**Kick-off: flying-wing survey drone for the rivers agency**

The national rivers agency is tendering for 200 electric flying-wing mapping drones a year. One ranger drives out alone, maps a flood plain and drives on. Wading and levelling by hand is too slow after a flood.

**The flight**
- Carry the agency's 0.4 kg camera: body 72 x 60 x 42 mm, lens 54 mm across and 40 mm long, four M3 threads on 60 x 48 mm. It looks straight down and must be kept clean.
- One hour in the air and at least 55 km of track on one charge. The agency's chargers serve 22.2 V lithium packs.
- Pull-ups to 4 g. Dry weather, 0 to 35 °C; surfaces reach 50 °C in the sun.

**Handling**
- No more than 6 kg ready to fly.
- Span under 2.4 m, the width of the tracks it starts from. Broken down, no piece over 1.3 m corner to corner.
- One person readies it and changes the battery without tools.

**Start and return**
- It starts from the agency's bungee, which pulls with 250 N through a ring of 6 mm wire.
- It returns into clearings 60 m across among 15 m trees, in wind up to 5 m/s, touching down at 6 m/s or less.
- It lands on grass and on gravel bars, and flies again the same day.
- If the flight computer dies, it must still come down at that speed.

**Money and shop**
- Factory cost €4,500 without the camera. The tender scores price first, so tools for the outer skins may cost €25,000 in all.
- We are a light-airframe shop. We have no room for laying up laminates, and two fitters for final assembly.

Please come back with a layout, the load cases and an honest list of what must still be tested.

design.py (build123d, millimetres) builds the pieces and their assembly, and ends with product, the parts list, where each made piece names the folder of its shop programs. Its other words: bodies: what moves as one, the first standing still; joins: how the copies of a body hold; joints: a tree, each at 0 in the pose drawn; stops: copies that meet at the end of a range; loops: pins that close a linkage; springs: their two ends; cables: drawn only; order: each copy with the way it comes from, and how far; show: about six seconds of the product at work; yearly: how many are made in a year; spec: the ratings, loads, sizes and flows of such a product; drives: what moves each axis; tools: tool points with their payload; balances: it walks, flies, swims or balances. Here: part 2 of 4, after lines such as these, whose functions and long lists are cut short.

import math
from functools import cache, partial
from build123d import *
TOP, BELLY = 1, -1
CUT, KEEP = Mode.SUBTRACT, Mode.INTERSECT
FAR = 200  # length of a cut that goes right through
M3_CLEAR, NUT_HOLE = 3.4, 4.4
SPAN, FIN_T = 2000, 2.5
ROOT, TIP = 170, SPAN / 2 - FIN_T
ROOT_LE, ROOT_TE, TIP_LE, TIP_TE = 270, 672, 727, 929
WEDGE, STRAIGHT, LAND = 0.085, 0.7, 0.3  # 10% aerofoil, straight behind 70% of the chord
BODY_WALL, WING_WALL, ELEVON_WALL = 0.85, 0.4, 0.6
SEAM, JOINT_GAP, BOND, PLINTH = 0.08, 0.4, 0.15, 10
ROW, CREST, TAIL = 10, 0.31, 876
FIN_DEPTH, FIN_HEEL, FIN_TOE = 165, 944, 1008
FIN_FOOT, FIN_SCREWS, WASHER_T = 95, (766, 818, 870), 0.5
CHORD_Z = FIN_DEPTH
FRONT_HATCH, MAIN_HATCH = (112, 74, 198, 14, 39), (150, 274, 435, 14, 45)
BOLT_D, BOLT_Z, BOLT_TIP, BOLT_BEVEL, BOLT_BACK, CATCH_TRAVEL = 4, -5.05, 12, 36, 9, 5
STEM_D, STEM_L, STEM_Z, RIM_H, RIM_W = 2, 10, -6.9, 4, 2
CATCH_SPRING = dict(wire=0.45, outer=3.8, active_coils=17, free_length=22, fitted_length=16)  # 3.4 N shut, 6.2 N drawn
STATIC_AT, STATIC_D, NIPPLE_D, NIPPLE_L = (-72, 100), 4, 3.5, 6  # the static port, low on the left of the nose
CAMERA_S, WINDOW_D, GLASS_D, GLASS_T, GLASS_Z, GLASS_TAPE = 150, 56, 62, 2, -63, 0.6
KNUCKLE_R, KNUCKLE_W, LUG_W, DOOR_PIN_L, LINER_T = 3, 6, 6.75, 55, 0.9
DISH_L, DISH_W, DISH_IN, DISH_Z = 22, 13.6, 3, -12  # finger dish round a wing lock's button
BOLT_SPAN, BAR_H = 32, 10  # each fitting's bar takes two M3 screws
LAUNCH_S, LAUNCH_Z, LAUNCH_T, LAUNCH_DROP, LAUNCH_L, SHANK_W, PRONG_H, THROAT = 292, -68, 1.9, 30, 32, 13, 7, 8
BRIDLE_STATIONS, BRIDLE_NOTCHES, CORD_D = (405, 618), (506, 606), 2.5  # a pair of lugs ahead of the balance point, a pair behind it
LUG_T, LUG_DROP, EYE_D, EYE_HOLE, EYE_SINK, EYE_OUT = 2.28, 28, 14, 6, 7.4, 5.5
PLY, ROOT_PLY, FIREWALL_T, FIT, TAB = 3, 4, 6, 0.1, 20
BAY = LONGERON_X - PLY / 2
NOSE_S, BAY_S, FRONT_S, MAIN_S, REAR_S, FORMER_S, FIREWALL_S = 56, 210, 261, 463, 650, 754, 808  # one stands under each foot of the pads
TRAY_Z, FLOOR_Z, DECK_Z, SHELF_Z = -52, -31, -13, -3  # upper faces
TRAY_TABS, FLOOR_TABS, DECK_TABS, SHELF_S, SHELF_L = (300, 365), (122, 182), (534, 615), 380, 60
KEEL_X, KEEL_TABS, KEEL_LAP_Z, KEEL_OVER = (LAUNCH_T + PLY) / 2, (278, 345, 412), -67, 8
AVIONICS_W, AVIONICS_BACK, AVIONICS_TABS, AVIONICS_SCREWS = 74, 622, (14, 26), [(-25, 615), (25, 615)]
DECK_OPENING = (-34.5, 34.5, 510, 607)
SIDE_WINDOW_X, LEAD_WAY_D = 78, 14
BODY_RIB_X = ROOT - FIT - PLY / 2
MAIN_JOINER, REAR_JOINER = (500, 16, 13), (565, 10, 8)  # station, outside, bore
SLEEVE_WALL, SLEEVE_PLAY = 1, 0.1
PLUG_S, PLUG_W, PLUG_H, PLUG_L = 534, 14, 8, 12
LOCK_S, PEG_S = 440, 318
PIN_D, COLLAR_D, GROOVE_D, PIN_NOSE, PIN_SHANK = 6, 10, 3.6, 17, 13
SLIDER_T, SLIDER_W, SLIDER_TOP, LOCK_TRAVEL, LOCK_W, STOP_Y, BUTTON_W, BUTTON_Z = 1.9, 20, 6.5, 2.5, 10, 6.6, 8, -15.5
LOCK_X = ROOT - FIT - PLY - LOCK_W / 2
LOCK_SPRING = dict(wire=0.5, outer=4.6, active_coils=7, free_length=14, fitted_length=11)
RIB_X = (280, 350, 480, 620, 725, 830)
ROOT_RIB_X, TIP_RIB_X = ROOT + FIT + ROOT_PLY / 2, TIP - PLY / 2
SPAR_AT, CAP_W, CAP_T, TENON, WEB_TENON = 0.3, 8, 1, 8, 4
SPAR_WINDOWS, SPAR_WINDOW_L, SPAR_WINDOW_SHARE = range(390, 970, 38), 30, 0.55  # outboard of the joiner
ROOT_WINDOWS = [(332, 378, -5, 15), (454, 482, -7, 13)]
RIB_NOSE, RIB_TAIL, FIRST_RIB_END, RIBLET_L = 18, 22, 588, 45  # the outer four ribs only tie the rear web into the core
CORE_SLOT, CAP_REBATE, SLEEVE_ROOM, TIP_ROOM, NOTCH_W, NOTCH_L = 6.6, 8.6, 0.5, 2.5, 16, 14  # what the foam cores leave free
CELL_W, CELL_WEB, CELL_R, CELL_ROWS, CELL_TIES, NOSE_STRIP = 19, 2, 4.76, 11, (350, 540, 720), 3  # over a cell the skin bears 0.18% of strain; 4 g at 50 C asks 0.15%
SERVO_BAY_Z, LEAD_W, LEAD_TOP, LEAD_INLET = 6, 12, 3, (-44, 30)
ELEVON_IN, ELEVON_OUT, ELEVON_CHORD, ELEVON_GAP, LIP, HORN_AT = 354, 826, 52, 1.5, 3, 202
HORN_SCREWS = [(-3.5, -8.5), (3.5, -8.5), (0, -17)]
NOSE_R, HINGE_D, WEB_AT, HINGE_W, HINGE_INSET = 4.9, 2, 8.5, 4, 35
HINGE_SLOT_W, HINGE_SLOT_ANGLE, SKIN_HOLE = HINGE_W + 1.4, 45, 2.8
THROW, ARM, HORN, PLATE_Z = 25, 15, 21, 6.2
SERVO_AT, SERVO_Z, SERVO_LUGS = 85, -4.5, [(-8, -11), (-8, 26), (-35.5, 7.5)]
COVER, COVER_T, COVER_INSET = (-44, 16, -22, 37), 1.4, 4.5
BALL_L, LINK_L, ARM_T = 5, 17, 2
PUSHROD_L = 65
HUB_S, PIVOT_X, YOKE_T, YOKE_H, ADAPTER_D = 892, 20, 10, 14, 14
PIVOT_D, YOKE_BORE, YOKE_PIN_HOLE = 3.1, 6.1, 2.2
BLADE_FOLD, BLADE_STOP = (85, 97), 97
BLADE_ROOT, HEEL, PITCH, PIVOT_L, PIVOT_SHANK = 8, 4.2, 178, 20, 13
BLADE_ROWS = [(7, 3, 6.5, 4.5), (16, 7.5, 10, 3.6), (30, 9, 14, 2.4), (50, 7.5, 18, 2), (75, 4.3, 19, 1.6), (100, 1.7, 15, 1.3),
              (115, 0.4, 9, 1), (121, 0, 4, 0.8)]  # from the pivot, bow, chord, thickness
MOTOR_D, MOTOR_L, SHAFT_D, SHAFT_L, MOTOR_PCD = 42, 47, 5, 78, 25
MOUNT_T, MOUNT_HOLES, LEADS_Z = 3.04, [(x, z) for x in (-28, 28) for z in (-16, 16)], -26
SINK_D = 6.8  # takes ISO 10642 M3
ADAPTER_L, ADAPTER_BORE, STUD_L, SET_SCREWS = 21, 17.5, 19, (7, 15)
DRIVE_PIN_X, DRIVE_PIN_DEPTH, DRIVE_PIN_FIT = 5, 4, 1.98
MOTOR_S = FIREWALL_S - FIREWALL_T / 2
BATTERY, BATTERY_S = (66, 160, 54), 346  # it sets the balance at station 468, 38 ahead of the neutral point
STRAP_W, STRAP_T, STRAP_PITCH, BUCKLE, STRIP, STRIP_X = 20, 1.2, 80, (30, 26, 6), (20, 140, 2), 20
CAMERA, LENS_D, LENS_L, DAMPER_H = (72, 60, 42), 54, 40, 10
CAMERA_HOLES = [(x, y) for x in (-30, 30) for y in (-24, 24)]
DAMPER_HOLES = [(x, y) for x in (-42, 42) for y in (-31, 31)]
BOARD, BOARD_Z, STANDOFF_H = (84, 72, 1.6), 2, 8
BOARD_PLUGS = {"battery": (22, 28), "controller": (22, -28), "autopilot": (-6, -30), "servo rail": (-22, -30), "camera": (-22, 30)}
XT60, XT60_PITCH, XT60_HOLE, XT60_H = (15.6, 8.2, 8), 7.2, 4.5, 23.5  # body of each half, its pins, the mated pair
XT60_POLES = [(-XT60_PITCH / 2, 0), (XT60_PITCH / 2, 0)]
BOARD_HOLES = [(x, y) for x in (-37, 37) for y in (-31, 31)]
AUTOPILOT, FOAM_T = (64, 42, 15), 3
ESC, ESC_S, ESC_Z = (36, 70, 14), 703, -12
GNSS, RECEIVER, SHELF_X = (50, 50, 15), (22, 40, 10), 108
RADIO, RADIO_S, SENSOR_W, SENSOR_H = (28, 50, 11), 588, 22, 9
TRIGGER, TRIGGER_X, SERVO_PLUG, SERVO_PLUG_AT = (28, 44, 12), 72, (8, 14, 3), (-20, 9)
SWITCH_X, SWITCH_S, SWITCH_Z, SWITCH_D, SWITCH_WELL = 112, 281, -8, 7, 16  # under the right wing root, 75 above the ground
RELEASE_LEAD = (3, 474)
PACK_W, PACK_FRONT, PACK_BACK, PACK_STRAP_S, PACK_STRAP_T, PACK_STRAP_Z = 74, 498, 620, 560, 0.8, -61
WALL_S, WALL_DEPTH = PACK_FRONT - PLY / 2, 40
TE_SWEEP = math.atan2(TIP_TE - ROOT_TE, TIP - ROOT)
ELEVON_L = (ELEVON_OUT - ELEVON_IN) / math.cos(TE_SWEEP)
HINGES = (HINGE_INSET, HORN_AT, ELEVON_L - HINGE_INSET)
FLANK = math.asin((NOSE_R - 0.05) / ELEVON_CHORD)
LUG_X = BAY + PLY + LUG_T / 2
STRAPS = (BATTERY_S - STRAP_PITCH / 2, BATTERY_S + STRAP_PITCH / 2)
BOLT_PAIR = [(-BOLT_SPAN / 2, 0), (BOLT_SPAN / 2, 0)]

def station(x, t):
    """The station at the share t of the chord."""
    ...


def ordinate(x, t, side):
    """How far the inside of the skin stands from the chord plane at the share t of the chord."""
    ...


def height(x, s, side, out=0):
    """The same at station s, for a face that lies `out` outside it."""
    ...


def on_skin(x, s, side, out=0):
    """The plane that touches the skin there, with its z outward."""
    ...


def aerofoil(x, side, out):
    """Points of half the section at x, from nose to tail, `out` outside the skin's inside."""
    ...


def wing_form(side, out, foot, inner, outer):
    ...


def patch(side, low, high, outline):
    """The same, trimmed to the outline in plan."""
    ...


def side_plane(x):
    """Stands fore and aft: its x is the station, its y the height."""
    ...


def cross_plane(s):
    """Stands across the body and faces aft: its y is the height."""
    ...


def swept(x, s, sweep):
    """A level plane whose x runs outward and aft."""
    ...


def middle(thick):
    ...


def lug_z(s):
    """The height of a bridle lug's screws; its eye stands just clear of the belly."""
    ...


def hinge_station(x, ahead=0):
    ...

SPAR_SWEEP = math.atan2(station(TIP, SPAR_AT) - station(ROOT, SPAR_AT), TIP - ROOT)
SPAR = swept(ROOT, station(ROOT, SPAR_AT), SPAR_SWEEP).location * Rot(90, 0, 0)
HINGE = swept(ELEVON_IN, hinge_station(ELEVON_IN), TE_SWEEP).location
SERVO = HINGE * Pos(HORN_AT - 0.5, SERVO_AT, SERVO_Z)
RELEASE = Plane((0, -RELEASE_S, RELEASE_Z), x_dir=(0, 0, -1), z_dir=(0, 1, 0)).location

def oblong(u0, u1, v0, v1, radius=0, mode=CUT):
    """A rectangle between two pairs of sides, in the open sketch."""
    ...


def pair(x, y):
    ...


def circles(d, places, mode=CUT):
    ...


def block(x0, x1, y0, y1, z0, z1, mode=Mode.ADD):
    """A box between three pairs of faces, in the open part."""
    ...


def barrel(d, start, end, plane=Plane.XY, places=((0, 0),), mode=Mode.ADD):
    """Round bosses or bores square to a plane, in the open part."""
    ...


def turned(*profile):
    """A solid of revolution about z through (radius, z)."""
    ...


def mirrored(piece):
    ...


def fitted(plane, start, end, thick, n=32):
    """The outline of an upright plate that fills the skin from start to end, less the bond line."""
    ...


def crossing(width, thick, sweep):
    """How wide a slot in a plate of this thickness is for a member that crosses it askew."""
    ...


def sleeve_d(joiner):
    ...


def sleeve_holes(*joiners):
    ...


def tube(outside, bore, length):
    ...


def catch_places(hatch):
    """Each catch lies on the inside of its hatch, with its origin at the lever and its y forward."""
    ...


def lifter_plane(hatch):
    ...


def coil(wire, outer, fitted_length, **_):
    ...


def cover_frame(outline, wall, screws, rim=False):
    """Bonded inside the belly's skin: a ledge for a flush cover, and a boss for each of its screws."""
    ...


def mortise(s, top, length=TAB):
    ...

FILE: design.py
def make_body_rib():
    with BuildPart() as part:
        with BuildSketch(middle(PLY)):
            add(fitted(side_plane(BODY_RIB_X), ROOT_LE + 3, ROOT_TE - 22, PLY))
            sleeve_holes(MAIN_JOINER, REAR_JOINER)
            circles(COLLAR_D + 2 * FIT, [(LOCK_S, 0), (PEG_S, 0)])
            oblong(MAIN_S - PLY / 2 - FIT, MAIN_S + PLY / 2 + FIT, -TENON / 2 - FIT, TENON / 2 + FIT)
            mortise(SHELF_S, SHELF_Z)
            plug_hole()
        extrude(amount=PLY)
    return part.part


def plug_hole():
    oblong(PLUG_S - PLUG_W / 2 - FIT, PLUG_S + PLUG_W / 2 + FIT, -PLUG_H / 2 - FIT, PLUG_H / 2 + FIT)


def tabbed(front, back, tabs):
    """A plate between the longerons, with tabs through both, in the open sketch."""
    oblong(-BAY, BAY, front, back, mode=Mode.ADD)
    for s in tabs:
        oblong(-BAY - PLY, BAY + PLY, s - TAB / 2, s + TAB / 2, mode=Mode.ADD)


def make_battery_tray():
    with BuildPart() as part:
        with BuildSketch(middle(PLY)):
            tabbed(FRONT_S + PLY / 2 + FIT, BATTERY_S + BATTERY[1] / 2, TRAY_TABS)
            for s in STRAPS:
                for way in (1, -1):
                    oblong(way * BATTERY[0] / 2, way * (BATTERY[0] / 2 + 3), s - STRAP_W / 2 - 1, s + STRAP_W / 2 + 1)
            for s in KEEL_TABS:
                oblong(KEEL_X - PLY / 2 - FIT, KEEL_X + PLY / 2 + FIT, s - TAB / 2 - FIT, s + TAB / 2 + FIT)
        extrude(amount=PLY)
    return part.part


def make_keel():
    """Ties the launch hook into the battery's tray and two bulkheads."""
    with BuildPart() as part:
        with BuildSketch(middle(PLY)):
            add(fitted(side_plane(KEEL_X), FRONT_S - KEEL_OVER, MAIN_S + PLY / 2, PLY))
            oblong(0, TAIL, TRAY_Z - PLY, FAR)
            for s in KEEL_TABS:
                oblong(s - TAB / 2, s + TAB / 2, TRAY_Z - PLY, TRAY_Z, mode=Mode.ADD)
            for s in (FRONT_S, MAIN_S):
                oblong(s - PLY / 2 - FIT, s + PLY / 2 + FIT, KEEL_LAP_Z, 0)
            for s in STRAPS:
                oblong(s - STRAP_W / 2 - 1, s + STRAP_W / 2 + 1, TRAY_Z - PLY - STRAP_T - 1, 0)
            circles(NUT_HOLE, [(LAUNCH_S + ds, LAUNCH_Z) for ds, _ in BOLT_PAIR])
        extrude(amount=PLY)
    return part.part


def make_launch_hook():
    """The bungee's ring slips off it aft. It is also the skid that keeps the camera's window off the ground. Its x is the station."""
    front = -LAUNCH_L / 2
    with BuildPart() as part:
        with BuildSketch(middle(LAUNCH_T)):
            SlotCenterToCenter(BOLT_SPAN, BAR_H)
            oblong(front, front + LAUNCH_L, BAR_H / 2, -LAUNCH_DROP, PRONG_H / 2 - 0.5, Mode.ADD)
            oblong(front + SHANK_W, FAR, PRONG_H - LAUNCH_DROP, PRONG_H + THROAT - LAUNCH_DROP, THROAT / 2 - 0.5)
            circles(M3_CLEAR, BOLT_PAIR)
        extrude(amount=LAUNCH_T)
    return part.part


def make_bridle_lug():
    """Bolted and bonded to a longeron. Its eye stands outside the belly, so that the leg runs straight from it to the ring."""
    with BuildPart() as part:
        with BuildSketch(middle(LUG_T)) as outline:
            SlotCenterToCenter(BOLT_SPAN, BAR_H)
            oblong(-EYE_D / 2, EYE_D / 2, 0, -LUG_DROP, mode=Mode.ADD)
            fillet(outline.vertices().filter_by(lambda v: abs(v.X) < EYE_D and abs(v.Y + BAR_H / 2) < FIT), 6)
            circles(EYE_D, [(0, -LUG_DROP)], Mode.ADD)
            circles(M3_CLEAR, BOLT_PAIR)
        extrude(amount=LUG_T)
        for way in (1, -1):  # both edges of the eye are broken for the cord
            with Locations(Plane((0, -LUG_DROP, way * LUG_T / 2), z_dir=(0, 0, way))):
                CounterSinkHole(EYE_HOLE / 2, EYE_SINK / 2, counter_sink_angle=90)
    return part.part


def make_camera_floor():
    with BuildPart() as part:
        with BuildSketch(middle(PLY)):
            tabbed(FLOOR_TABS[0] - TAB, BAY_S - PLY / 2 - FIT, FLOOR_TABS)
            circles(LENS_D + 12, [(0, CAMERA_S)])
            circles(M3_CLEAR, [(x, CAMERA_S + y) for x, y in DAMPER_HOLES])
        extrude(amount=PLY)
    return part.part


def make_avionics_deck():
    with BuildPart() as part:
        with BuildSketch(middle(PLY)):
            tabbed(MAIN_S + PLY / 2 + FIT, REAR_S - PLY / 2 - FIT, DECK_TABS)
            circles(8, [RELEASE_LEAD])
            circles(NUT_HOLE, AVIONICS_SCREWS)
            for way in (1, -1):
                oblong(way * 12, way * 42, MAIN_S + 9, WALL_S - 5, 6)
            oblong(*DECK_OPENING, 3)
            oblong(-40, 40, AVIONICS_BACK + 5, REAR_S - 9, 5)
        extrude(amount=PLY)
    return part.part


def make_avionics_tray():
    """It hooks into the parachute wall, is screwed under the deck, and comes out through the parachute's door."""
    with BuildPart() as part:
        with BuildSketch(middle(PLY)):
            oblong(-AVIONICS_W / 2, AVIONICS_W / 2, PACK_FRONT + FIT, AVIONICS_BACK, 4, Mode.ADD)
            for way in (1, -1):
                oblong(way * AVIONICS_TABS[0], way * AVIONICS_TABS[1], PACK_FRONT - PLY, PACK_FRONT + 1, mode=Mode.ADD)
            circles(M3_CLEAR, AVIONICS_SCREWS)
        extrude(amount=PLY)
    return part.part


def make_side_shelf():
    inner, outer = BAY + PLY, BODY_RIB_X - PLY / 2
    with BuildPart() as part:
        with BuildSketch(middle(PLY)):
            oblong(inner, outer, SHELF_S - SHELF_L / 2, SHELF_S + SHELF_L / 2, mode=Mode.ADD)
            oblong(inner - PLY, outer + PLY - 0.5, SHELF_S - TAB / 2, SHELF_S + TAB / 2, mode=Mode.ADD)
            circles(20, [(inner + 16, SHELF_S), (outer - 16, SHELF_S)])
        extrude(amount=PLY)
    return part.part


def make_camera_plate():
    with BuildPart() as part:
        with BuildSketch(middle(PLY)):
            RectangleRounded(2 * BAY - 4, CAMERA[1] + 16, 5)
            Circle(LENS_D / 2 + 1, mode=CUT)
            circles(M3_CLEAR, CAMERA_HOLES + DAMPER_HOLES)
        extrude(amount=PLY)
    return part.part


# ================================================================ Wing joint

MAIN_REACH, REAR_REACH, SLEEVE_CAP = RIB_X[1] + PLY / 2, RIB_X[0] + PLY / 2, (28, 16)


def sleeve(joiner, length):
    return tube(sleeve_d(joiner), joiner[1] + SLEEVE_PLAY, length)


def make_main_joiner():
    return tube(*MAIN_JOINER[1:], 2 * MAIN_REACH - 1)


def make_rear_joiner():
    return tube(*REAR_JOINER[1:], 2 * REAR_REACH - 1)


def make_main_body_sleeve():
    return sleeve(MAIN_JOINER, 2 * (ROOT - FIT))


def make_rear_body_sleeve():
    return sleeve(REAR_JOINER, 2 * (ROOT - FIT))


def make_main_wing_sleeve():
    return sleeve(MAIN_JOINER, MAIN_REACH - ROOT - FIT)


def make_rear_wing_sleeve():
    return sleeve(REAR_JOINER, REAR_REACH - ROOT - FIT)


def make_sleeve_cap():
    with BuildPart() as part:
        with BuildSketch(middle(PLY)):
            RectangleRounded(*SLEEVE_CAP, 3)
        extrude(amount=PLY)
    return part.part


# The pins' z points inboard from the panel's root rib; their shanks are M5.
GROOVE_AT = ROOT + FIT - LOCK_X
SHANK = [(0, -PIN_SHANK), (1.9, -PIN_SHANK), (2.5, 0.6 - PIN_SHANK), (2.5, 0), (COLLAR_D / 2, 0), (COLLAR_D / 2, PLY - 0.6), (COLLAR_D / 2 - 0.6, PLY)]
GROOVE = (GROOVE_AT - SLIDER_T / 2 - 0.4, GROOVE_AT + SLIDER_T / 2 + 0.3)
LOCK_PIN = SHANK + [(PIN_D / 2, PLY), (PIN_D / 2, GROOVE[0]), (GROOVE_D / 2, GROOVE[0]), (GROOVE_D / 2, GROOVE[1]), (PIN_D / 2, GROOVE[1]),
                    (PIN_D / 2, PIN_NOSE - 5), (1.25, PIN_NOSE), (0, PIN_NOSE)]
LOCATING_PIN = SHANK + [(PIN_D / 2, PLY + 4), (0, PLY + 4)]


def make_lock_pin():
    return turned(*LOCK_PIN)


def make_locating_pin():
    return turned(*LOCATING_PIN)


def make_lock_housing():
    """Its x is the station, its y the height and its z points inboard, from the middle of the slider."""
    seat = SLIDER_TOP + LOCK_SPRING["fitted_length"]
    with BuildPart() as part:
        with BuildSketch(middle(LOCK_W)):
            oblong(-SLIDER_W / 2 - 2.5, SLIDER_W / 2 + 2.5, -12, SLIDER_TOP + LOCK_TRAVEL + 3, 2, Mode.ADD)
            oblong(-4.5, 4.5, 0, seat + 1.6, 2, Mode.ADD)
            Circle(PIN_D / 2 + 0.2, mode=CUT)
            circles(2.1, [(STOP_Y, 0)])
        extrude(amount=LOCK_W)
        with BuildSketch(Plane.XZ.offset(-DISH_Z - 1)):  # the dish guards the button
            with Locations((0, DISH_IN)):
                RectangleRounded(DISH_L + 3, DISH_W + 2.4, 4)
        extrude(amount=4)
        with BuildSketch(Plane.XZ.offset(-DISH_Z)):
            with Locations((0, DISH_IN)):
                RectangleRounded(DISH_L, DISH_W, 3)
        extrude(amount=4, mode=CUT)
        block(-SLIDER_W / 2 - 0.25, SLIDER_W / 2 + 0.25, -FAR, SLIDER_TOP + LOCK_TRAVEL + 0.5, -SLIDER_T / 2 - 0.2, SLIDER_T / 2 + 0.2, CUT)
        barrel(LOCK_SPRING["outer"] + 0.6, -seat, FAR, Plane.XZ, mode=CUT)
    return part.part


def make_lock_slider():
    """The upper edge of its window drops into the pin's groove; its button ends just inside the belly's skin."""
    with BuildPart() as part:
        with BuildSketch(middle(SLIDER_T)):
            oblong(-SLIDER_W / 2, SLIDER_W / 2, -10, SLIDER_TOP, 1, Mode.ADD)
            oblong(-BUTTON_W / 2, BUTTON_W / 2, BUTTON_Z, 0, 2.5, Mode.ADD)
            oblong(-1.3, 1.3, 0, SLIDER_TOP + 3, 0.6, Mode.ADD)
            with Locations((0, GROOVE_D / 2 + 0.1 - 4.4)):
                SlotOverall(8.8, PIN_D + 0.6, rotation=90, mode=CUT)
            with Locations((STOP_Y, -LOCK_TRAVEL / 2)):
                SlotOverall(LOCK_TRAVEL + 2, 2.4, rotation=90, mode=CUT)
        extrude(amount=SLIDER_T)
    return part.part


def make_lock_spring():
    return coil(**LOCK_SPRING)


def connector(tongue):
    """One half of the servo's keyed connector; its z points inboard from the joint."""
    way = -1 if tongue else 1
    with BuildPart() as part:
        block(-PLUG_W / 2, PLUG_W / 2, -PLUG_H / 2, PLUG_H / 2, way * FIT, way * PLUG_L)
        with BuildSketch(Plane.XY.offset(-FIT)):
            grow = 0 if tongue else 0.2
            Polygon((-4.5 - grow, -2 - grow), (4.5 + grow, -2 - grow), (4.5 + grow, 0.5 + grow), (3 + grow, 2 + grow), (-4.5 - grow, 2 + grow), align=None)
        extrude(amount=5 + grow, mode=Mode.ADD if tongue else CUT)
    return part.part


def make_wing_plug():
    return connector(True)


def make_wing_socket():
    return connector(False)


# ================================================================ Panels

def elevon_cutout():
    inner, outer = ELEVON_IN - ELEVON_GAP, ELEVON_OUT + ELEVON_GAP
    with BuildSketch() as outline:
        Polygon(*[(x, -s) for x, s in ((inner, hinge_station(inner, LIP)), (inner, station(inner, 1) + 8), (outer, station(outer, 1) + 8),
                                       (outer, hinge_station(outer, LIP)))], align=None)
        fillet(outline.vertices(), 1.5)
    return outline.sketch


def cover_plan(grow=0, hole=None):
    """The servo cover in plan, square to the hinge"""
    x0, x1, y0, y1 = COVER
    with BuildSketch(Plane(SERVO * Pos(0, 0, -SERVO_Z))) as outline:
        for more, mode in [(grow, Mode.ADD)] + [(hole, CUT)] * (hole is not None):
            oblong(x0 - more, x1 + more, y0 - more, y1 + more, 4 + more, mode)
    return outline.sketch


def skin_openings(side):
    return [elevon_cutout()] + [cover_plan(0.4)] * (side == BELLY)


@cache
def wing_skin(side):
    with BuildPart() as part:
        add(wing_form(side, WING_WALL, -SEAM, ROOT + JOINT_GAP, TIP - BOND))
        add(wing_form(side, 0, PLINTH, ROOT, TIP), mode=CUT)
        for opening in skin_openings(side):
            extrude(opening, amount=FAR, dir=(0, 0, side), mode=CUT)
    return part.part


def make_right_upper_wing_skin():
    return wing_skin(TOP)


def make_right_lower_wing_skin():
    return wing_skin(BELLY)


def make_left_upper_wing_skin():
    return mirrored(wing_skin(TOP))


def make_left_lower_wing_skin():
    return mirrored(wing_skin(BELLY))


def along_spar(x):
    return (x - ROOT) / math.cos(SPAR_SWEEP)


def under_cap(x, side):
    """Height of the inner face of a spar cap: a straight line from root to tip."""
    half = CAP_W / 2 / math.cos(SPAR_SWEEP)
    root, tip = (min(height(at, station(at, SPAR_AT) + ds, side) for ds in (-half, half)) - FIT - CAP_T for at in (ROOT, TIP))
    return root + (tip - root) * (x - ROOT) / (TIP - ROOT)


SPAR_ENDS = (ROOT_RIB_X + ROOT_PLY / 2 + 0.8, TIP_RIB_X - PLY / 2 - 0.8)


def make_spar_web():
    inner, outer = SPAR_ENDS
    slot = crossing(PLY, PLY, SPAR_SWEEP)
    with BuildPart() as part:
        with BuildSketch(middle(PLY)):
            Polygon(*[(along_spar(x), side * under_cap(x, side)) for x, side in ((inner, BELLY), (outer, BELLY), (outer, TOP), (inner, TOP))], align=None)
            oblong(along_spar(ROOT + 1.2), along_spar(TIP - 1.2), -TENON / 2, TENON / 2, mode=Mode.ADD)
            for x in RIB_X[:2]:
                oblong(along_spar(x) - slot / 2, along_spar(x) + slot / 2, 0, FAR)
            for x in SPAR_WINDOWS:
                above, below = under_cap(x, TOP), under_cap(x, BELLY)
                with Locations((along_spar(x), (above - below) / 2)):
                    SlotOverall(SPAR_WINDOW_L, round(SPAR_WINDOW_SHARE * (above + below)), mode=CUT)
        extrude(amount=PLY)
    return part.part


CAP_L = round(along_spar(SPAR_ENDS[1]) - along_spar(SPAR_ENDS[0])) - 4


def make_spar_cap():
    with BuildPart() as part:
        Box(CAP_L, CAP_T, CAP_W)
    return part.part


def cap_place(side):
    inner, outer = (Vector(along_spar(x), side * (under_cap(x, side) + CAP_T / 2)) for x in SPAR_ENDS)
    return SPAR * Plane((inner + outer) / 2, x_dir=outer - inner, z_dir=(0, 0, 1)).location


def rib_ends(x, thick=PLY):
    """The first and last station of a rib."""
    back = hinge_station(x - thick / 2, WEB_AT + PLY / 2) - FIT if ELEVON_IN < x < ELEVON_OUT else station(x, 1) - RIB_TAIL
    if x in RIB_X[:2]:
        return station(x, SPAR_AT) - RIB_NOSE, FIRST_RIB_END if x == RIB_X[0] else back
    return hinge_station(x, WEB_AT) - RIBLET_L if x in RIB_X else station(x, 0) + 3.5, back


def rib_outline(x, thick=PLY):
    """A rib's outline, with its half lap or mortise for the spar, or its tenon for the rear web."""
    spar, slot, (front, back) = station(x, SPAR_AT), crossing(PLY, thick, SPAR_SWEEP), rib_ends(x, thick)
    with BuildSketch() as outline:
        add(fitted(side_plane(x), front, back, thick))
        if ELEVON_IN < x < ELEVON_OUT:
            oblong(back - 1, back + PLY, -WEB_TENON / 2, WEB_TENON / 2, mode=Mode.ADD)
        if x in RIB_X[:2]:
            oblong(spar - slot / 2, spar + slot / 2, -FAR, 0)
            notch = crossing(CAP_W, thick, SPAR_SWEEP)
            for side in (TOP, BELLY):
                oblong(spar - notch / 2, spar + notch / 2, side * (under_cap(x, side) - FIT), side * FAR)
        elif x not in RIB_X:
            oblong(spar - slot / 2, spar + slot / 2, -TENON / 2 - FIT, TENON / 2 + FIT)
    return outline.sketch


def make_root_rib():
    with BuildPart() as part:
        with BuildSketch(middle(ROOT_PLY)):
            add(rib_outline(ROOT_RIB_X, ROOT_PLY))
            sleeve_holes(MAIN_JOINER, REAR_JOINER)
            circles(5 + FIT, [(LOCK_S, 0), (PEG_S, 0)])
            plug_hole()
            for window in ROOT_WINDOWS:
                oblong(*window, 5)
        extrude(amount=ROOT_PLY)
    return part.part


def sleeve_rib(x, *joiners):
    with BuildPart() as part:
        with BuildSketch(middle(PLY)):
            add(rib_outline(x))
            sleeve_holes(*joiners)
            circles(LEAD_WAY_D, [(PLUG_S, 0)])
        extrude(amount=PLY)
    return part.part


def riblet(x):
    with BuildPart() as part:
        with BuildSketch(middle(PLY)):
            add(rib_outline(x))
        extrude(amount=PLY)
    return part.part


def make_first_rib():
    return sleeve_rib(RIB_X[0], MAIN_JOINER, REAR_JOINER)


def make_second_rib():
    return sleeve_rib(RIB_X[1], MAIN_JOINER)


def make_third_rib():
    return riblet(RIB_X[2])


def make_fourth_rib():
    return riblet(RIB_X[3])


def make_fifth_rib():
    return riblet(RIB_X[4])


def make_sixth_rib():
    return riblet(RIB_X[5])


def make_tip_rib():
    with BuildPart() as part:
        with BuildSketch(middle(PLY)):
            add(rib_outline(TIP_RIB_X))
            circles(NUT_HOLE, [(s, 0) for s in FIN_SCREWS])
        extrude(amount=PLY)
    return part.part


WEB = HINGE * Pos(0, WEB_AT, 0) * Rot(90, 0, 0)


def along_web(x):
    return (x - ELEVON_IN - WEB_AT * math.sin(TE_SWEEP)) / math.cos(TE_SWEEP)


def make_rear_web():
    half = LAND + WEDGE * (ELEVON_CHORD + WEB_AT - PLY / 2) / math.cos(TE_SWEEP) - FIT
    slot = crossing(PLY, PLY, TE_SWEEP)
    with BuildPart() as part:
        with BuildSketch(middle(PLY)):
            oblong(along_web(RIB_X[1] + PLY / 2 + 0.6), along_web(RIB_X[5] - PLY / 2 - 0.6), -half, half, mode=Mode.ADD)
            for at, width in [(along_web(x), slot) for x in RIB_X[2:5]] + [(at, HINGE_W + 2 * FIT) for at in HINGES]:
                oblong(at - width / 2, at + width / 2, -WEB_TENON / 2 - FIT, WEB_TENON / 2 + FIT)
        extrude(amount=PLY)
    return part.part


CORE_ROOT, CORE_TIP = ROOT + ROOT_PLY + 2 * FIT, TIP - PLY - TIP_ROOM


def beside_spar(x, aft):
    return x, station(x, SPAR_AT) + aft * (PLY / 2 + FIT) / math.cos(SPAR_SWEEP)


def before_tail(x):
    return x, station(x, 1) - RIB_TAIL


def core_corners(name, nose):
    """As x and station; the front edge lies `nose` behind the leading edge."""
    return {"nose": [*[(x, station(x, 0) + nose) for x in (CORE_ROOT, CORE_TIP)], beside_spar(CORE_TIP, -1), beside_spar(CORE_ROOT, -1)],
            "inner": [beside_spar(CORE_ROOT, 1), beside_spar(RIB_X[1], 1), before_tail(RIB_X[1]), before_tail(CORE_ROOT)],
            "outer": [beside_spar(RIB_X[1], 1), beside_spar(CORE_TIP, 1), before_tail(CORE_TIP), before_tail(RIB_X[5]),
                      *[(x, hinge_station(x, WEB_AT + PLY / 2 + FIT)) for x in (RIB_X[5], RIB_X[1])]]}[name]


def core_section(x):
    upper, lower = (aerofoil(x, side, -FIT) for side in (TOP, BELLY))
    return Wire([*(Edge.make_spline(points, parameters=list(range(len(points)))) for points in (upper, lower)), *(Edge.make_line(upper[k], lower[k]) for k in (0, -1))])


@cache
def core_form():
    return Solid.make_loft([core_section(ROOT), core_section(TIP)], ruled=True)


def core_plan(name, nose=-ROW, inset=0):
    """Each rib lies against the inner cheek of a slot; the root is notched for the pins' nuts and the plug."""
    with BuildSketch() as outline:
        Polygon(*[(x, -s) for x, s in core_corners(name, nose)], align=None)
        if inset:
            offset(amount=-inset, kind=Kind.INTERSECTION)
        for x in RIB_X:
            (front, back), cheek = rib_ends(x), x - PLY / 2 - FIT
            with Locations((cheek + CORE_SLOT / 2, -(front + back + PLY) / 2)):
                SlotCenterToCenter(back + PLY - front, CORE_SLOT + 2 * inset, rotation=90, mode=CUT)
        for s in (PEG_S, LOCK_S, PLUG_S):
            oblong(0, ROOT + NOTCH_L + inset, NOTCH_W / 2 + inset - s, -NOTCH_W / 2 - inset - s, CORE_SLOT / 2 + inset)
    return outline.sketch


@cache
def cell_middles(name):
    """The cells of a core, each less its corner radius all round: rows along the spar, parted by webs and cross ties."""
    forward, pitch, land = 1 if name == "nose" else -1, CELL_W + CELL_WEB, CELL_WEB / 2 + CELL_R
    first, ends = PLY / 2 + FIT + CELL_WEB / 2, (-FAR, *CELL_TIES, SPAN)
    with BuildSketch(swept(ROOT, station(ROOT, SPAR_AT), SPAR_SWEEP)) as rows:
        for k in range(CELL_ROWS):
            for inner, outer in zip(ends, ends[1:]):
                oblong(inner + land, outer - land, forward * (first + k * pitch + land), forward * (first + (k + 1) * pitch - land), mode=Mode.ADD)
    return [cell for cell in (rows.sketch & core_plan(name, NOSE_STRIP, CELL_WEB + CELL_R)).faces() if cell.area > CELL_R]


def lead_groove(start, end):
    with BuildSketch() as outline:
        with Locations((start + end) / 2):
            SlotCenterToCenter((end - start).length, LEAD_W, rotation=math.degrees(math.atan2((end - start).Y, (end - start).X)))
    return outline.sketch


def core_pockets(name):
    """What is sunk into a core from below, and up to which height: the groove for the servo's lead, and the servo's bay."""
    root, bend, inlet = Vector(ROOT, -PLUG_S), Vector(RIB_X[1], -PLUG_S), (SERVO * Pos(*LEAD_INLET, -SERVO_Z)).position
    return {"nose": [], "inner": [(lead_groove(root, bend), LEAD_TOP)], "outer": [(lead_groove(bend, inlet), LEAD_TOP), (cover_plan(5.5), SERVO_BAY_Z)]}[name]


def core(name):
    """A lattice of rigid foam, rebated for the spar's caps. Both skins are bonded to its webs, and its nose backs their seam"""
    with BuildSketch() as lattice:
        add(core_plan(name))
        for cell in cell_middles(name):
            add(Face(cell.outer_wire().offset_2d(CELL_R)), mode=CUT)
    with BuildPart() as part:
        add(core_form())
        for side in (TOP, BELLY):
            with Locations(cap_place(side)):
                block(-CAP_L, CAP_L, -side * (CAP_T / 2 + FIT), side * 5, -CAP_REBATE / 2, CAP_REBATE / 2, CUT)
        extrude(lattice.sketch, amount=FAR, both=True, mode=KEEP)
        for outline, top in core_pockets(name):
            extrude(Plane.XY.offset(top) * outline, amount=FAR, dir=(0, 0, -1), mode=CUT)
    return part.part


@cache
def make_right_nose_core():
    return core("nose")


@cache
def make_right_inner_core():
    with BuildPart() as part:
        add(core("inner"))
        for joiner, reach in ((MAIN_JOINER, MAIN_REACH), (REAR_JOINER, REAR_REACH)):
            barrel(sleeve_d(joiner) + SLEEVE_ROOM, -reach, -ROOT, side_plane(0), [(joiner[0], 0)], CUT)
    return part.part


@cache
def make_right_outer_core():
    return core("outer")


def make_left_nose_core():
    return mirrored(make_right_nose_core())


def make_left_inner_core():
    return mirrored(make_right_inner_core())


def make_left_outer_core():
    return mirrored(make_right_outer_core())


def make_fin():
    over = WING_WALL + 0.3
    with BuildPart() as part:
        with BuildSketch(middle(FIN_T)) as outline:
            with BuildLine():
                crown = [(station(TIP, t), ordinate(TIP, t, TOP) + over) for t in (0.02, 0.06, 0.15, 0.3, 0.5, 0.7, 0.85, 1)]
                chin = (station(TIP, 0.02), -ordinate(TIP, 0.02, BELLY) - over)
                Spline(chin, (TIP_LE - over, 0), *crown)
                Polyline(crown[-1], (FIN_HEEL, crown[-1][1]), (FIN_TOE, -FIN_DEPTH), (FIN_TOE - FIN_FOOT, -FIN_DEPTH), chin)
            make_face()
            fillet(outline.vertices().filter_by_position(Axis.X, FIN_TOE - FIN_FOOT - 1, FIN_TOE - FIN_FOOT + 1), 20)
            fillet(outline.vertices().filter_by_position(Axis.X, FIN_HEEL - 1, FIN_HEEL + 1) + [outline.vertices().sort_by(Axis.X)[-1]], 2)
            circles(M3_CLEAR, [(s, 0) for s in FIN_SCREWS])
        extrude(amount=FIN_T)
    return part.part


def make_blind_nut():
    return turned((1.5, -1), (4.5, -1), (4.5, 0), (2.15, 0), (2.15, PLY - 0.3), (1.5, PLY - 0.3))


# ================================================================ Elevons and their linkage

def teardrop(radius, length):
    """An elevon's section about the hinge, as far back as `length` along its flanks."""
    normal, aft = Vector(-math.sin(FLANK), math.cos(FLANK)), Vector(-math.cos(FLANK), -math.sin(FLANK))
    start, end = normal * radius, normal * radius + aft * length
    with BuildSketch() as outline:
        with BuildLine():
            ThreePointArc(start, (radius, 0), (start.X, -start.Y))
            Polyline(start, end, (end.X, -end.Y), (start.X, -start.Y))
        make_face()
    return outline.sketch


FLANK_L = ELEVON_CHORD * math.cos(FLANK)
END_PLANE = Plane((0, 0, 0), x_dir=(0, 0, 1), z_dir=(math.cos(TE_SWEEP), math.sin(TE_SWEEP), 0))  # parallel to the centre line


def flank_plane(side, radius):
    return Plane((0, 0, 0), x_dir=(1, 0, 0), z_dir=(0, -math.sin(FLANK), side * math.cos(FLANK))).offset(radius)


def flank_run(y):
    """How far behind the nose's tangent a screw at y goes through the skin."""
    return (-y - (NOSE_R + ELEVON_WALL / 2) * math.sin(FLANK)) / math.cos(FLANK)


def make_elevon():
    """One sheet, bent hot round the nose and bonded at the trailing edge."""
    with BuildPart() as part:
        with BuildSketch(Plane.YZ.offset(-ELEVON_CHORD)):
            add(teardrop(NOSE_R + ELEVON_WALL, FLANK_L))
            add(teardrop(NOSE_R, FLANK_L + 0.3), mode=CUT)
        extrude(amount=ELEVON_L + 2 * ELEVON_CHORD)
        split(bisect_by=END_PLANE, keep=Keep.TOP)
        split(bisect_by=END_PLANE.offset(ELEVON_OUT - ELEVON_IN), keep=Keep.BOTTOM)
        with BuildSketch(*[Plane.YZ.offset(at - HINGE_SLOT_W / 2) for at in HINGES]):
            rise = 2 * NOSE_R * math.tan(math.radians(HINGE_SLOT_ANGLE))
            Polygon((0, 0), (2 * NOSE_R, -rise), (2 * NOSE_R, rise), align=None)
        extrude(amount=HINGE_SLOT_W, mode=CUT)
        for side in (TOP, BELLY):
            barrel(SKIN_HOLE, -0.3, 1, flank_plane(side, NOSE_R), [(HORN_AT + x, -side * flank_run(y)) for x, y in HORN_SCREWS], CUT)
    return part.part


def elevon_core(width):
    with BuildPart() as part:
        with BuildSketch(Plane.YZ):
            add(teardrop(NOSE_R - FIT, FLANK_L - 9))
            Circle(HINGE_D / 2 + 0.05, mode=CUT)
        extrude(amount=width / 2, both=True)
    return part.part


def make_elevon_end_rib():
    with BuildPart() as part:
        add(elevon_core(ELEVON_CHORD))
        split(bisect_by=END_PLANE.offset(-PLY / 2), keep=Keep.TOP)
        split(bisect_by=END_PLANE.offset(PLY / 2), keep=Keep.BOTTOM)
    return part.part

def make_elevon_hinge_rib():
    """Its fork takes a hinge eye; the middle one carries the horn's screws"""
    with BuildPart() as part:
        add(elevon_core(13))
        block(-HINGE_W / 2 - 0.25, HINGE_W / 2 + 0.25, -4, FAR, -FAR, FAR, CUT)
        for way in (1, -1):
            block(way * 1.5, way * FAR, -22, -FAR, -FAR, FAR, CUT)
        barrel(2.5, -10, 10, places=HORN_SCREWS, mode=CUT)
    return part.part


def make_hinge_eye():
    face = WEB_AT - PLY / 2
    with BuildPart() as part:
        with BuildSketch(Plane.YZ.offset(-HINGE_W / 2)):
            Circle(3.2)
            oblong(0, face, -1.3, 1.3, mode=Mode.ADD)
            oblong(face, face + PLY, -WEB_TENON / 2, WEB_TENON / 2, mode=Mode.ADD)
            Circle(HINGE_D / 2 + 0.1, mode=CUT)
        extrude(amount=HINGE_W)
        block(-8, 8, face - 0.9, face, -4.5, 4.5)
    return part.part


HINGE_ROD_L = round(ELEVON_L) - 2


def make_hinge_rod():
    with BuildPart() as part:
        barrel(HINGE_D, 0, HINGE_ROD_L)
    return part.part


def horn_foot():
    with BuildSketch() as outline:
        circles(5.4, HORN_SCREWS, Mode.ADD)
        make_hull()
    return outline.sketch


def make_horn_plate():
    with BuildPart() as part:
        extrude(horn_foot(), amount=PLATE_Z, dir=(0, 0, 1))
        split(bisect_by=flank_plane(TOP, NOSE_R + ELEVON_WALL), keep=Keep.TOP)
        barrel(2.4, 0, FAR, places=HORN_SCREWS, mode=CUT)
    return part.part


def make_horn():
    """Its eye lies square under the hinge"""
    with BuildPart() as part:
        extrude(horn_foot(), amount=11, dir=(0, 0, -1))
        with BuildSketch(Plane.YZ.offset(-1.5)):
            circles(7, [(0, -HORN)], Mode.ADD)
            oblong(-17, -6.5, -8, -6, mode=Mode.ADD)
            make_hull()
            circles(2.2, [(0, -HORN)])
        extrude(amount=3)
        split(bisect_by=flank_plane(BELLY, NOSE_R + ELEVON_WALL), keep=Keep.TOP)
        barrel(1.7, -10.4, 0, places=HORN_SCREWS, mode=CUT)
    return part.part


def cover_screws():
    """The planes of the four screws on the outside of the cover."""
    x0, x1, y0, y1 = COVER
    spots = [(SERVO * Pos(x, y, 0)).position for x in (x0 + COVER_INSET, x1 - COVER_INSET) for y in (y0 + COVER_INSET, y1 - COVER_INSET)]
    return [on_skin(p.X, -p.Y, BELLY, WING_WALL) for p in spots]


@cache
def make_right_servo_frame():
    return cover_frame(cover_plan, WING_WALL, cover_screws())


@cache
def make_right_servo_cover():
    with BuildPart() as part:
        add(patch(BELLY, WING_WALL - COVER_T, WING_WALL, cover_plan()))
        for x, y in SERVO_LUGS:
            p = (SERVO * Pos(x, y, 0)).position
            barrel(5.5, -height(p.X, -p.Y, BELLY) - SERVO_Z, -1, Plane(SERVO), [(x, y)])
        barrel(1.7, -6, 0, Plane(SERVO), SERVO_LUGS, CUT)
        with BuildSketch(Plane(SERVO)):  # slot for the arm and its ball link
            oblong(-2, ARM_T + BALL_L + 0.5, -16, 16, 3, Mode.ADD)
        extrude(amount=-FAR, mode=CUT)
        for plane in cover_screws():
            barrel(2.4, -3, 1, plane, mode=CUT)
    return part.part


def make_left_servo_frame():
    return mirrored(make_right_servo_frame())


def make_left_servo_cover():
    return mirrored(make_right_servo_cover())


def make_servo_case():
    """A flat wing servo, 30 x 10 x 30; its shaft lies along x."""
    with BuildPart() as part:
        block(-32, -2, -7.5, 22.5, -5, 5)
        fillet(part.edges().filter_by(Axis.X), 1)
        with BuildSketch(middle(2)):
            for x, y in SERVO_LUGS:
                with Locations((x, y)):
                    RectangleRounded(*((6, 9) if x > -32 else (9, 6)), 2.5)
            circles(2.4, SERVO_LUGS)
        extrude(amount=2)
        barrel(5.06, -10, 0, Plane.YZ, mode=CUT)
    return part.part


def servo_connector(way):
    """One half of the plug that parts a wing servo from its lead; the pair is taped to the servo's case."""
    with BuildPart() as part:
        block(-SERVO_PLUG[0] / 2, SERVO_PLUG[0] / 2, 0, way * SERVO_PLUG[1], 0, SERVO_PLUG[2])
        chamfer(part.edges().filter_by(Axis.Y).group_by(Axis.Z)[-1], 0.6)
    return part.part


def make_servo_plug():
    return servo_connector(-1)


def make_servo_socket():
    return servo_connector(1)


def make_servo_output():
    with BuildPart() as part:
        barrel(5, -10, 0.8, Plane.YZ)  # 25-tooth spline
        barrel(2, -6, 1, Plane.YZ, mode=CUT)
    return part.part


def make_servo_arm():
    with BuildPart() as part:
        with BuildSketch(Plane.YZ):
            Circle(4)
            circles(6, [(0, -ARM)], Mode.ADD)
            make_hull()
            circles(2, [(0, -ARM)])
        extrude(amount=ARM_T)
        barrel(8, -1.5, 0, Plane.YZ)
        barrel(5, -2, 0.8, Plane.YZ, mode=CUT)
        barrel(2.2, 0, FAR, Plane.YZ, mode=CUT)
    return part.part


def make_link_ball():
    with BuildPart() as part:
        Sphere(2.4)
        barrel(3.4, -BALL_L / 2, BALL_L / 2)
        barrel(2.05, -BALL_L, BALL_L, mode=CUT)
    return part.part


def make_link_socket():
    """Its shank points along x."""
    with BuildPart() as part:
        barrel(7.4, -1.4, 1.4)
        block(0, 7, -2, 2, -1.4, 1.4)
        barrel(4.2, 6, LINK_L, Plane.YZ)
        barrel(2, 7, LINK_L, Plane.YZ, mode=CUT)
        Sphere(2.43, mode=CUT)
    return part.part


def make_pushrod():
    with BuildPart() as part:
        barrel(2, -PUSHROD_L, 0)
    return part.part


# ================================================================ Motor and folding propeller

MOTOR_HOLES = [(way * MOTOR_PCD / 2, 0) for way in (1, -1)] + [(0, way * MOTOR_PCD / 2) for way in (1, -1)]


def make_motor_mount():
    """A cross that carries the motor's base, four M3 on a circle of 25"""
    with BuildPart() as part:
        with BuildSketch() as outline:
            Circle(MOTOR_D / 2 - 1)
            for x, z in MOUNT_HOLES[:2]:
                SlotCenterToCenter(2 * math.hypot(x, z), 11, rotation=math.degrees(math.atan2(z, x)))
            fillet(outline.vertices().filter_by(lambda v: math.hypot(v.X, v.Y) < MOTOR_D / 2), 3)
            circles(10, [(0, 0)])
            circles(M3_CLEAR, MOUNT_HOLES)
        extrude(amount=MOUNT_T)
        with Locations(Plane.XY.rotated((180, 0, 0))):
            with Locations(*MOTOR_HOLES):
                CounterSinkHole(M3_CLEAR / 2, SINK_D / 2, counter_sink_angle=90)
    return part.part


def make_motor_stator():
    with BuildPart() as part:
        add(turned((2.53, 0), (MOTOR_D / 2 - 1, 0), (MOTOR_D / 2, 1), (MOTOR_D / 2, 7), (17.5, 7), (17.5, 37), (2.53, 37)))
        block(-7, 7, LEADS_Z - 3, -MOTOR_D / 2 + 2, 1, 7)  # outlet of the three leads
        barrel(3, 0, 6.5, places=MOTOR_HOLES, mode=CUT)
    return part.part


def make_motor_rotor():
    with BuildPart() as part:
        r, shaft = MOTOR_D / 2, SHAFT_D / 2
        add(turned((0, -1.5), (4, -1.5), (4, -0.05), (shaft, -0.05), (shaft, 37.05), (6, 37.05), (6, 40), (17.9, 40), (17.9, 7.5), (r, 7.5), (r, MOTOR_L - 5),
                   (r - 5, MOTOR_L), (shaft, MOTOR_L), (shaft, SHAFT_L - 0.4), (shaft - 0.4, SHAFT_L), (0, SHAFT_L)))
        with BuildSketch(Plane.XY.offset(38)):
            with PolarLocations(12, 6):
                Circle(3.5)
        extrude(amount=FAR, mode=CUT)
        block(-SHAFT_D, SHAFT_D, shaft - 0.5, SHAFT_D, SHAFT_L - ADAPTER_BORE, SHAFT_L, CUT)  # flat for the set screws
    return part.part


# The adapter's z points aft from the shoulder on which the yoke sits; its stud is M6.
ADAPTER = [(0, -ADAPTER_L), (ADAPTER_D / 2 - 0.5, -ADAPTER_L), (ADAPTER_D / 2, 0.5 - ADAPTER_L), (ADAPTER_D / 2, -0.3), (ADAPTER_D / 2 - 0.3, 0),
           (3, 0), (3, STUD_L - 0.7), (2.3, STUD_L), (0, STUD_L)]


def make_propeller_adapter():
    with BuildPart() as part:
        add(turned(*ADAPTER))
        barrel(SHAFT_D + 0.02, -ADAPTER_L, ADAPTER_BORE - ADAPTER_L, mode=CUT)
        barrel(3, -ADAPTER_D, 0, Plane.XZ, [(0, -at) for at in SET_SCREWS], CUT)
        barrel(DRIVE_PIN_FIT, -DRIVE_PIN_DEPTH, 0, places=[(DRIVE_PIN_X, 0)], mode=CUT)
    return part.part


FORK_W = BLADE_ROOT + 0.2


def make_yoke():
    """Its y lies along the shaft; the floors of its forks stop the blades."""
    with BuildPart() as part:
        with BuildSketch(middle(YOKE_H)):
            SlotCenterToCenter(2 * PIVOT_X, YOKE_T)
            circles(PIVOT_D, pair(PIVOT_X, 0))
        extrude(amount=YOKE_H)
        for way in (1, -1):
            block(way * (PIVOT_X - HEEL), way * FAR, -YOKE_T, YOKE_T, -FORK_W / 2, FORK_W / 2, CUT)
        barrel(YOKE_BORE, -YOKE_T, YOKE_T, Plane.XZ, mode=CUT)
        barrel(YOKE_PIN_HOLE, -YOKE_T, YOKE_T, Plane.XZ, [(DRIVE_PIN_X, 0)], CUT)
    return part.part


def make_propeller_blade():
    """Drawn open, along x from its pivot, with y forward."""
    shut = Vector(-HEEL, -3.5).rotate(Axis.Z, BLADE_STOP)
    with BuildPart() as part:
        for run, bow, chord, thick in BLADE_ROWS:
            twist = math.degrees(math.atan2(PITCH, 2 * math.pi * (PIVOT_X + run)))
            with BuildSketch(Plane((run, bow, 0), x_dir=(0, 0, 1), z_dir=(1, 0, 0))):
                Ellipse(chord / 2, thick / 2, rotation=twist)
        loft()
        with BuildSketch(middle(BLADE_ROOT)):
            Circle(HEEL - 0.2)
            Polygon((-HEEL, 3.5), (-HEEL + 0.25, 0), (0, -2), (shut.X - 3.3, shut.Y - 0.15), (shut.X, shut.Y), (9, 0.2), (9.5, 7.2), (4, 4.6), align=None)
            Circle(PIVOT_D / 2, mode=CUT)
        extrude(amount=BLADE_ROOT)
    return part.part


# ================================================================ Equipment

def case(size, radius=2, sockets=()):
    """The case of a bought unit, standing on z = 0, with the mouths of its sockets in the top."""
    with BuildPart() as part:
        with BuildSketch():
            RectangleRounded(size[0], size[1], radius)
        extrude(amount=size[2])
        chamfer(part.edges().group_by(Axis.Z)[-1], 0.8)
        for x, y in sockets:
            block(x - 3, x + 3, y - 2, y + 2, size[2] - 3, size[2], CUT)
    return part.part


def make_battery():
    with BuildPart() as part:
        with BuildSketch():
            Rectangle(*BATTERY[:2])
        extrude(amount=BATTERY[2])
        fillet(part.edges().filter_by(Axis.Y), 3)
    return part.part


def make_battery_strap():
    """Webbing with a cam buckle; each of the two takes 330 N when the aircraft lands on its back at 54 g."""
    with BuildPart() as part:
        with BuildSketch(Plane.XZ):
            for more, mode in ((STRAP_T, Mode.ADD), (0, CUT)):
                oblong(-BATTERY[0] / 2 - more, BATTERY[0] / 2 + more, -PLY - more, STRIP[2] + BATTERY[2] + more, more, mode)
        extrude(amount=STRAP_W / 2, both=True)
        with BuildSketch(Plane.XY.offset(STRIP[2] + BATTERY[2])):
            with Locations((-BUCKLE[0] / 3, 0)):
                RectangleRounded(*BUCKLE[:2], 3)
        extrude(amount=BUCKLE[2])
    return part.part


def make_battery_strip():
    """Hook-and-loop, which keeps the battery from sliding aft at launch."""
    with BuildPart() as part:
        Box(*STRIP)
    return part.part


def make_camera():
    with BuildPart() as part:
        add(case(CAMERA, 3, [(24, -18)]))
        add(turned((0, 0), (LENS_D / 2, 0), (LENS_D / 2, -LENS_L), (LENS_D / 2 - 4, -LENS_L), (LENS_D / 2 - 9, 4 - LENS_L), (0, 4 - LENS_L)))
        barrel(3, 0, 7, places=CAMERA_HOLES, mode=CUT)
    return part.part


def make_camera_damper():
    return turned((1.5, 0), (5, 0), (5, 2), (4, DAMPER_H / 2), (5, DAMPER_H - 2), (5, DAMPER_H), (1.5, DAMPER_H))


def make_standoff():
    with BuildPart() as part:
        with BuildSketch():
            RegularPolygon(2.75, 6, major_radius=False)
            Circle(1.5, mode=CUT)
        extrude(amount=STANDOFF_H)
    return part.part


def make_power_board():
    with BuildPart() as part:
        with BuildSketch():
            RectangleRounded(*BOARD[:2], 3)
            circles(3.2, BOARD_HOLES)
            circles(XT60_HOLE, [(BOARD_PLUGS[name][0] + x, BOARD_PLUGS[name][1]) for name in ("battery", "controller") for x, _ in XT60_POLES])
        extrude(amount=BOARD[2])
    return part.part


def xt60_outline(grow):
    """Two corners at one end are cut off, which keys it."""
    with BuildSketch() as outline:
        Rectangle(XT60[0] + 2 * grow, XT60[1] + 2 * grow)
        chamfer(outline.vertices().group_by(Axis.X)[-1], 2.5 + 0.6 * grow)
    return outline.sketch


def make_pin_connector():
    with BuildPart() as part:
        extrude(xt60_outline(0), amount=XT60_H - XT60[2])
        extrude(Plane.XY.offset(XT60[2]) * xt60_outline(-0.8), amount=XT60_H, mode=CUT)
        barrel(3.5, XT60[2], XT60_H - XT60[2] - 0.5, places=XT60_POLES)
    return part.part


def make_socket_connector():
    with BuildPart() as part:
        extrude(xt60_outline(0), amount=XT60[2])
        extrude(xt60_outline(-0.85), amount=XT60_H - XT60[2] - 0.2)
        barrel(3.5, XT60[2], XT60_H, places=XT60_POLES, mode=CUT)
    return part.part


FRONT_PORTS = {name: 7.5 * (k - 3.5) for k, name in enumerate(("satellite", "power", "servo rail", "release", "airspeed", "switch", "camera", "receiver"))}
REAR_PORTS = {"left elevon": -26, "controller": -17, "radio": RADIO[1] / 2 - 6, "right elevon": 26}
PORT_Y = 12


def make_autopilot():
    return case(AUTOPILOT, 3, [(x, PORT_Y) for x in FRONT_PORTS.values()] + [(x, -PORT_Y) for x in REAR_PORTS.values()])


def make_autopilot_pad():
    with BuildPart() as part:
        with BuildSketch(middle(FOAM_T)):
            RectangleRounded(AUTOPILOT[0] - 4, AUTOPILOT[1] - 4, 3)
        extrude(amount=FOAM_T)
    return part.part


def make_motor_controller():
    with BuildPart() as part:
        add(case(ESC))
        with BuildSketch(Plane.XY.offset(ESC[2])):
            with GridLocations(4, 1, 7, 1):
                Rectangle(2, ESC[1] - 20)
        extrude(amount=-2.5, mode=CUT)
    return part.part


def make_satellite_receiver():
    return case(GNSS, 12)


def make_parachute_trigger():
    return case(TRIGGER)


def make_radio_receiver():
    with BuildPart() as part:
        add(case(RECEIVER))
        barrel(1.2, -RECEIVER[1] / 2 - 60, 0, Plane.XZ, [(-6, 5), (6, 5)])  # aerials
    return part.part


def make_telemetry_radio():
    with BuildPart() as part:
        add(case(RADIO, 2, [(0, RADIO[1] / 2 - 6)]))
        barrel(5, RADIO[2], RADIO[2] + 42, places=[(0, 8 - RADIO[1] / 2)])  # stub aerial
    return part.part


def make_airspeed_sensor():
    with BuildPart() as part:
        add(case((SENSOR_W, SENSOR_W, SENSOR_H)))
        for plane, end in ((Plane.XY, -PLY - NIPPLE_L), (Plane((-SENSOR_W / 2, 0, SENSOR_H / 2), z_dir=(1, 0, 0)), -NIPPLE_L)):  # total and static pressure
            barrel(NIPPLE_D, end, 0, plane)
            barrel(1.5, end, 2, plane, mode=CUT)
    return part.part


def make_arming_switch():
    with BuildPart() as part:
        add(turned((0, -14), (5, -14), (5, -PLY), (SWITCH_D / 2, -PLY), (SWITCH_D / 2, 3), (2, 3), (2, 8), (0, 8)))
        for way in (1, -1):
            block(way * 1, way * 3, -0.3, 0.3, -18, -14)
    return part.part


def make_switch_nut():
    with BuildPart() as part:
        with BuildSketch():
            RegularPolygon(5, 6, major_radius=False)
            Circle(SWITCH_D / 2, mode=CUT)
        extrude(amount=2)
    return part.part


# ================================================================ Standard parts

def screw(d, length, head, key):
    """`head` is the head's profile from its rim on the work up to its top; `key` the size of its recess."""
    top = head[-1][1]
    with BuildPart() as part:
        add(turned((0, -length), (d * 0.38, -length), (d / 2, d * 0.12 - length), (d / 2, 0), *head, (0, top)))
        with BuildSketch(Plane.XY.offset(top)):
            if key:
                RegularPolygon(key / 2, 6, major_radius=False)
            else:
                Rectangle(d, d / 4)
                Rectangle(d / 4, d)
        extrude(amount=-0.4 * d, mode=CUT)
    return part.part


def cap_screw(d, length):
    rim, key = {2: (1.9, 1.5), 3: (2.75, 2.5)}[d]
    return screw(d, length, [(rim, 0), (rim, 0.9 * d), (rim - 0.08 * d, d)], key)


def button_screw(length):
    return screw(3, length, [(2.85, 0), (2.85, 0.25), (2.6, 0.66), (2, 1.25), (1.3, 1.65)], 2)


def tapping_screw(length):
    with BuildPart() as part:
        add(turned((0, -length), (0.2, -length), (1.1, 1.76 - length), (1.1, 0), (2.1, 0), (2.1, 1.06), (1.4, 1.83), (0, 1.83)))
        with BuildSketch(Plane.XY.offset(1.83)):
            Rectangle(2.2, 0.5)
            Rectangle(0.5, 2.2)
        extrude(amount=-1, mode=CUT)
    return part.part


def lock_nut(d):
    flats, body, tall = {2: (4, 1.6, 2.2), 3: (5.5, 2.4, 4), 5: (8, 4.7, 6.2), 6: (10, 5.2, 7)}[d]
    with BuildPart() as part:
        with BuildSketch():
            RegularPolygon(flats / 2, 6, major_radius=False)
        extrude(amount=body)
        add(turned((0, body), (0.47 * flats, body), (0.4 * flats, tall), (0, tall)))
        barrel(d, 0, tall, mode=CUT)
    return part.part


def dowel(length):
    return turned((0, 0), (0.8, 0), (1, 0.2), (1, length - 0.2), (0.8, length), (0, length))


def make_motor_screw():
    with BuildPart() as part:
        add(turned((0, -8), (1.2, -8), (1.5, -7.7), (1.5, -1.86), (3.36, 0), (0, 0)))
        with BuildSketch():
            RegularPolygon(1, 6, major_radius=False)
        extrude(amount=-1.3, mode=CUT)
    return part.part


def make_set_screw():
    with BuildPart() as part:
        add(turned((0, -5), (1.15, -5), (1.5, -4.64), (1.5, 0), (0, 0)))
        with BuildSketch():
            RegularPolygon(0.75, 6, major_radius=False)
        extrude(amount=-1.6, mode=CUT)
    return part.part


def make_mount_screw():
    return cap_screw(3, 10)


def make_pivot_screw():
    return cap_screw(3, PIVOT_L)


def make_arm_screw():
    return cap_screw(2, 6)


def make_ball_screw():
    return cap_screw(2, 8)


def make_horn_bolt():
    return cap_screw(2, 12)


def make_short_screw():
    return button_screw(6)


def make_long_screw():
    return button_screw(8)


def make_servo_screw():
    return tapping_screw(6.5)


def make_horn_screw():
    return tapping_screw(16)


def make_rod_nut():
    with BuildPart() as part:
        with BuildSketch():
            RegularPolygon(2, 6, major_radius=False)
            Circle(1, mode=CUT)
        extrude(amount=1.6)
    return part.part


def make_horn_nut():
    return lock_nut(2)


def make_lock_nut():
    return lock_nut(3)


def make_pin_nut():
    return lock_nut(5)


def make_propeller_nut():
    return lock_nut(6)


def make_pin_washer():
    return tube(10, 5.3, 1)


def make_fin_washer():
    return tube(7, 3.2, WASHER_T)


def make_catch_pin():
    return dowel(STEM_L)


def make_stop_pin():
    return dowel(LOCK_W)


def make_drive_pin():
    return dowel(2 * DRIVE_PIN_DEPTH)


def make_door_pin():
    return dowel(DOOR_PIN_L)


# ================================================================ Places

AIR = Pos(0, 0, CHORD_Z)
OVER, ALONG_X, ALONG_Y = Rot(180, 0, 0), Rot(0, 90, 0), Rot(-90, 0, 0)


def at(x, s, z):
    return Pos(x, -s, z)


def twin(place, flips="y"):
    """The place on the left of a piece that is its own mirror image across the named axis."""
    p, image = Plane(place), lambda v: Vector(-v.X, v.Y, v.Z)
    return Plane(image(p.origin), x_dir=image(p.x_dir) * (-1 if flips == "x" else 1), z_dir=image(p.z_dir) * (-1 if flips == "z" else 1)).location


def sides(*places, flips="y"):
    """The places on the right, then their twins on the left."""
    return [*places, *(twin(place, flips) for place in places)]


def plates(*planes):
    return sides(*(plane.location for plane in planes), flips="z")


def copies(piece, places):
    return [AIR * place * piece for place in places]


def inboard(x, s):
    """A place on the chord plane whose z points to the centre line from the right."""
    return side_plane(x).location * Pos(s, 0, 0)


CATCHES = catch_places(FRONT_HATCH) + catch_places(MAIN_HATCH)
BOLTS = [place * Pos(0, 0, BOLT_Z) * ALONG_Y for place in CATCHES]
LIFTERS = [lifter_plane(hatch).offset(-CATCH_SPRING["fitted_length"]).location for hatch in (FRONT_HATCH, MAIN_HATCH)]
LOCK = inboard(LOCK_X, LOCK_S)
LOCKS = sides(LOCK, flips="x")
LUGS = [inboard(LUG_X, s) * Pos(0, lug_z(s), 0) for s in BRIDLE_STATIONS]
LAUNCH = inboard(0, LAUNCH_S) * Pos(0, LAUNCH_Z, 0)
LUG_BOLTS = sides(*[lug * Pos(*p, -LUG_T / 2) * OVER for lug in LUGS for p in BOLT_PAIR])
LAUNCH_BOLTS = [LAUNCH * Pos(*p, LAUNCH_T / 2) for p in BOLT_PAIR]
SERVO_PLUGS = sides(SERVO * Pos(*SERVO_PLUG_AT, 5), flips="x")
PINS = [inboard(ROOT + FIT, s) for s in (LOCK_S, PEG_S)]
SERVOS = [*sides(SERVO, flips="z"), RELEASE]
ARMS = [*sides(SERVO), RELEASE]
ARM_BALL, HORN_BALL = SERVO * Pos(ARM_T + BALL_L / 2, 0, -ARM), HINGE * Pos(HORN_AT + 1.5 + BALL_L / 2, 0, -HORN)
ROD = Plane(ARM_BALL.position, x_dir=HORN_BALL.position - ARM_BALL.position, z_dir=Plane(HINGE).x_dir).location
MOTOR = cross_plane(MOTOR_S).location
MOUNT = MOTOR * Pos(0, 0, -MOUNT_T)
HUB = at(0, HUB_S, 0)
SHOULDER = cross_plane(HUB_S - YOKE_T / 2).location
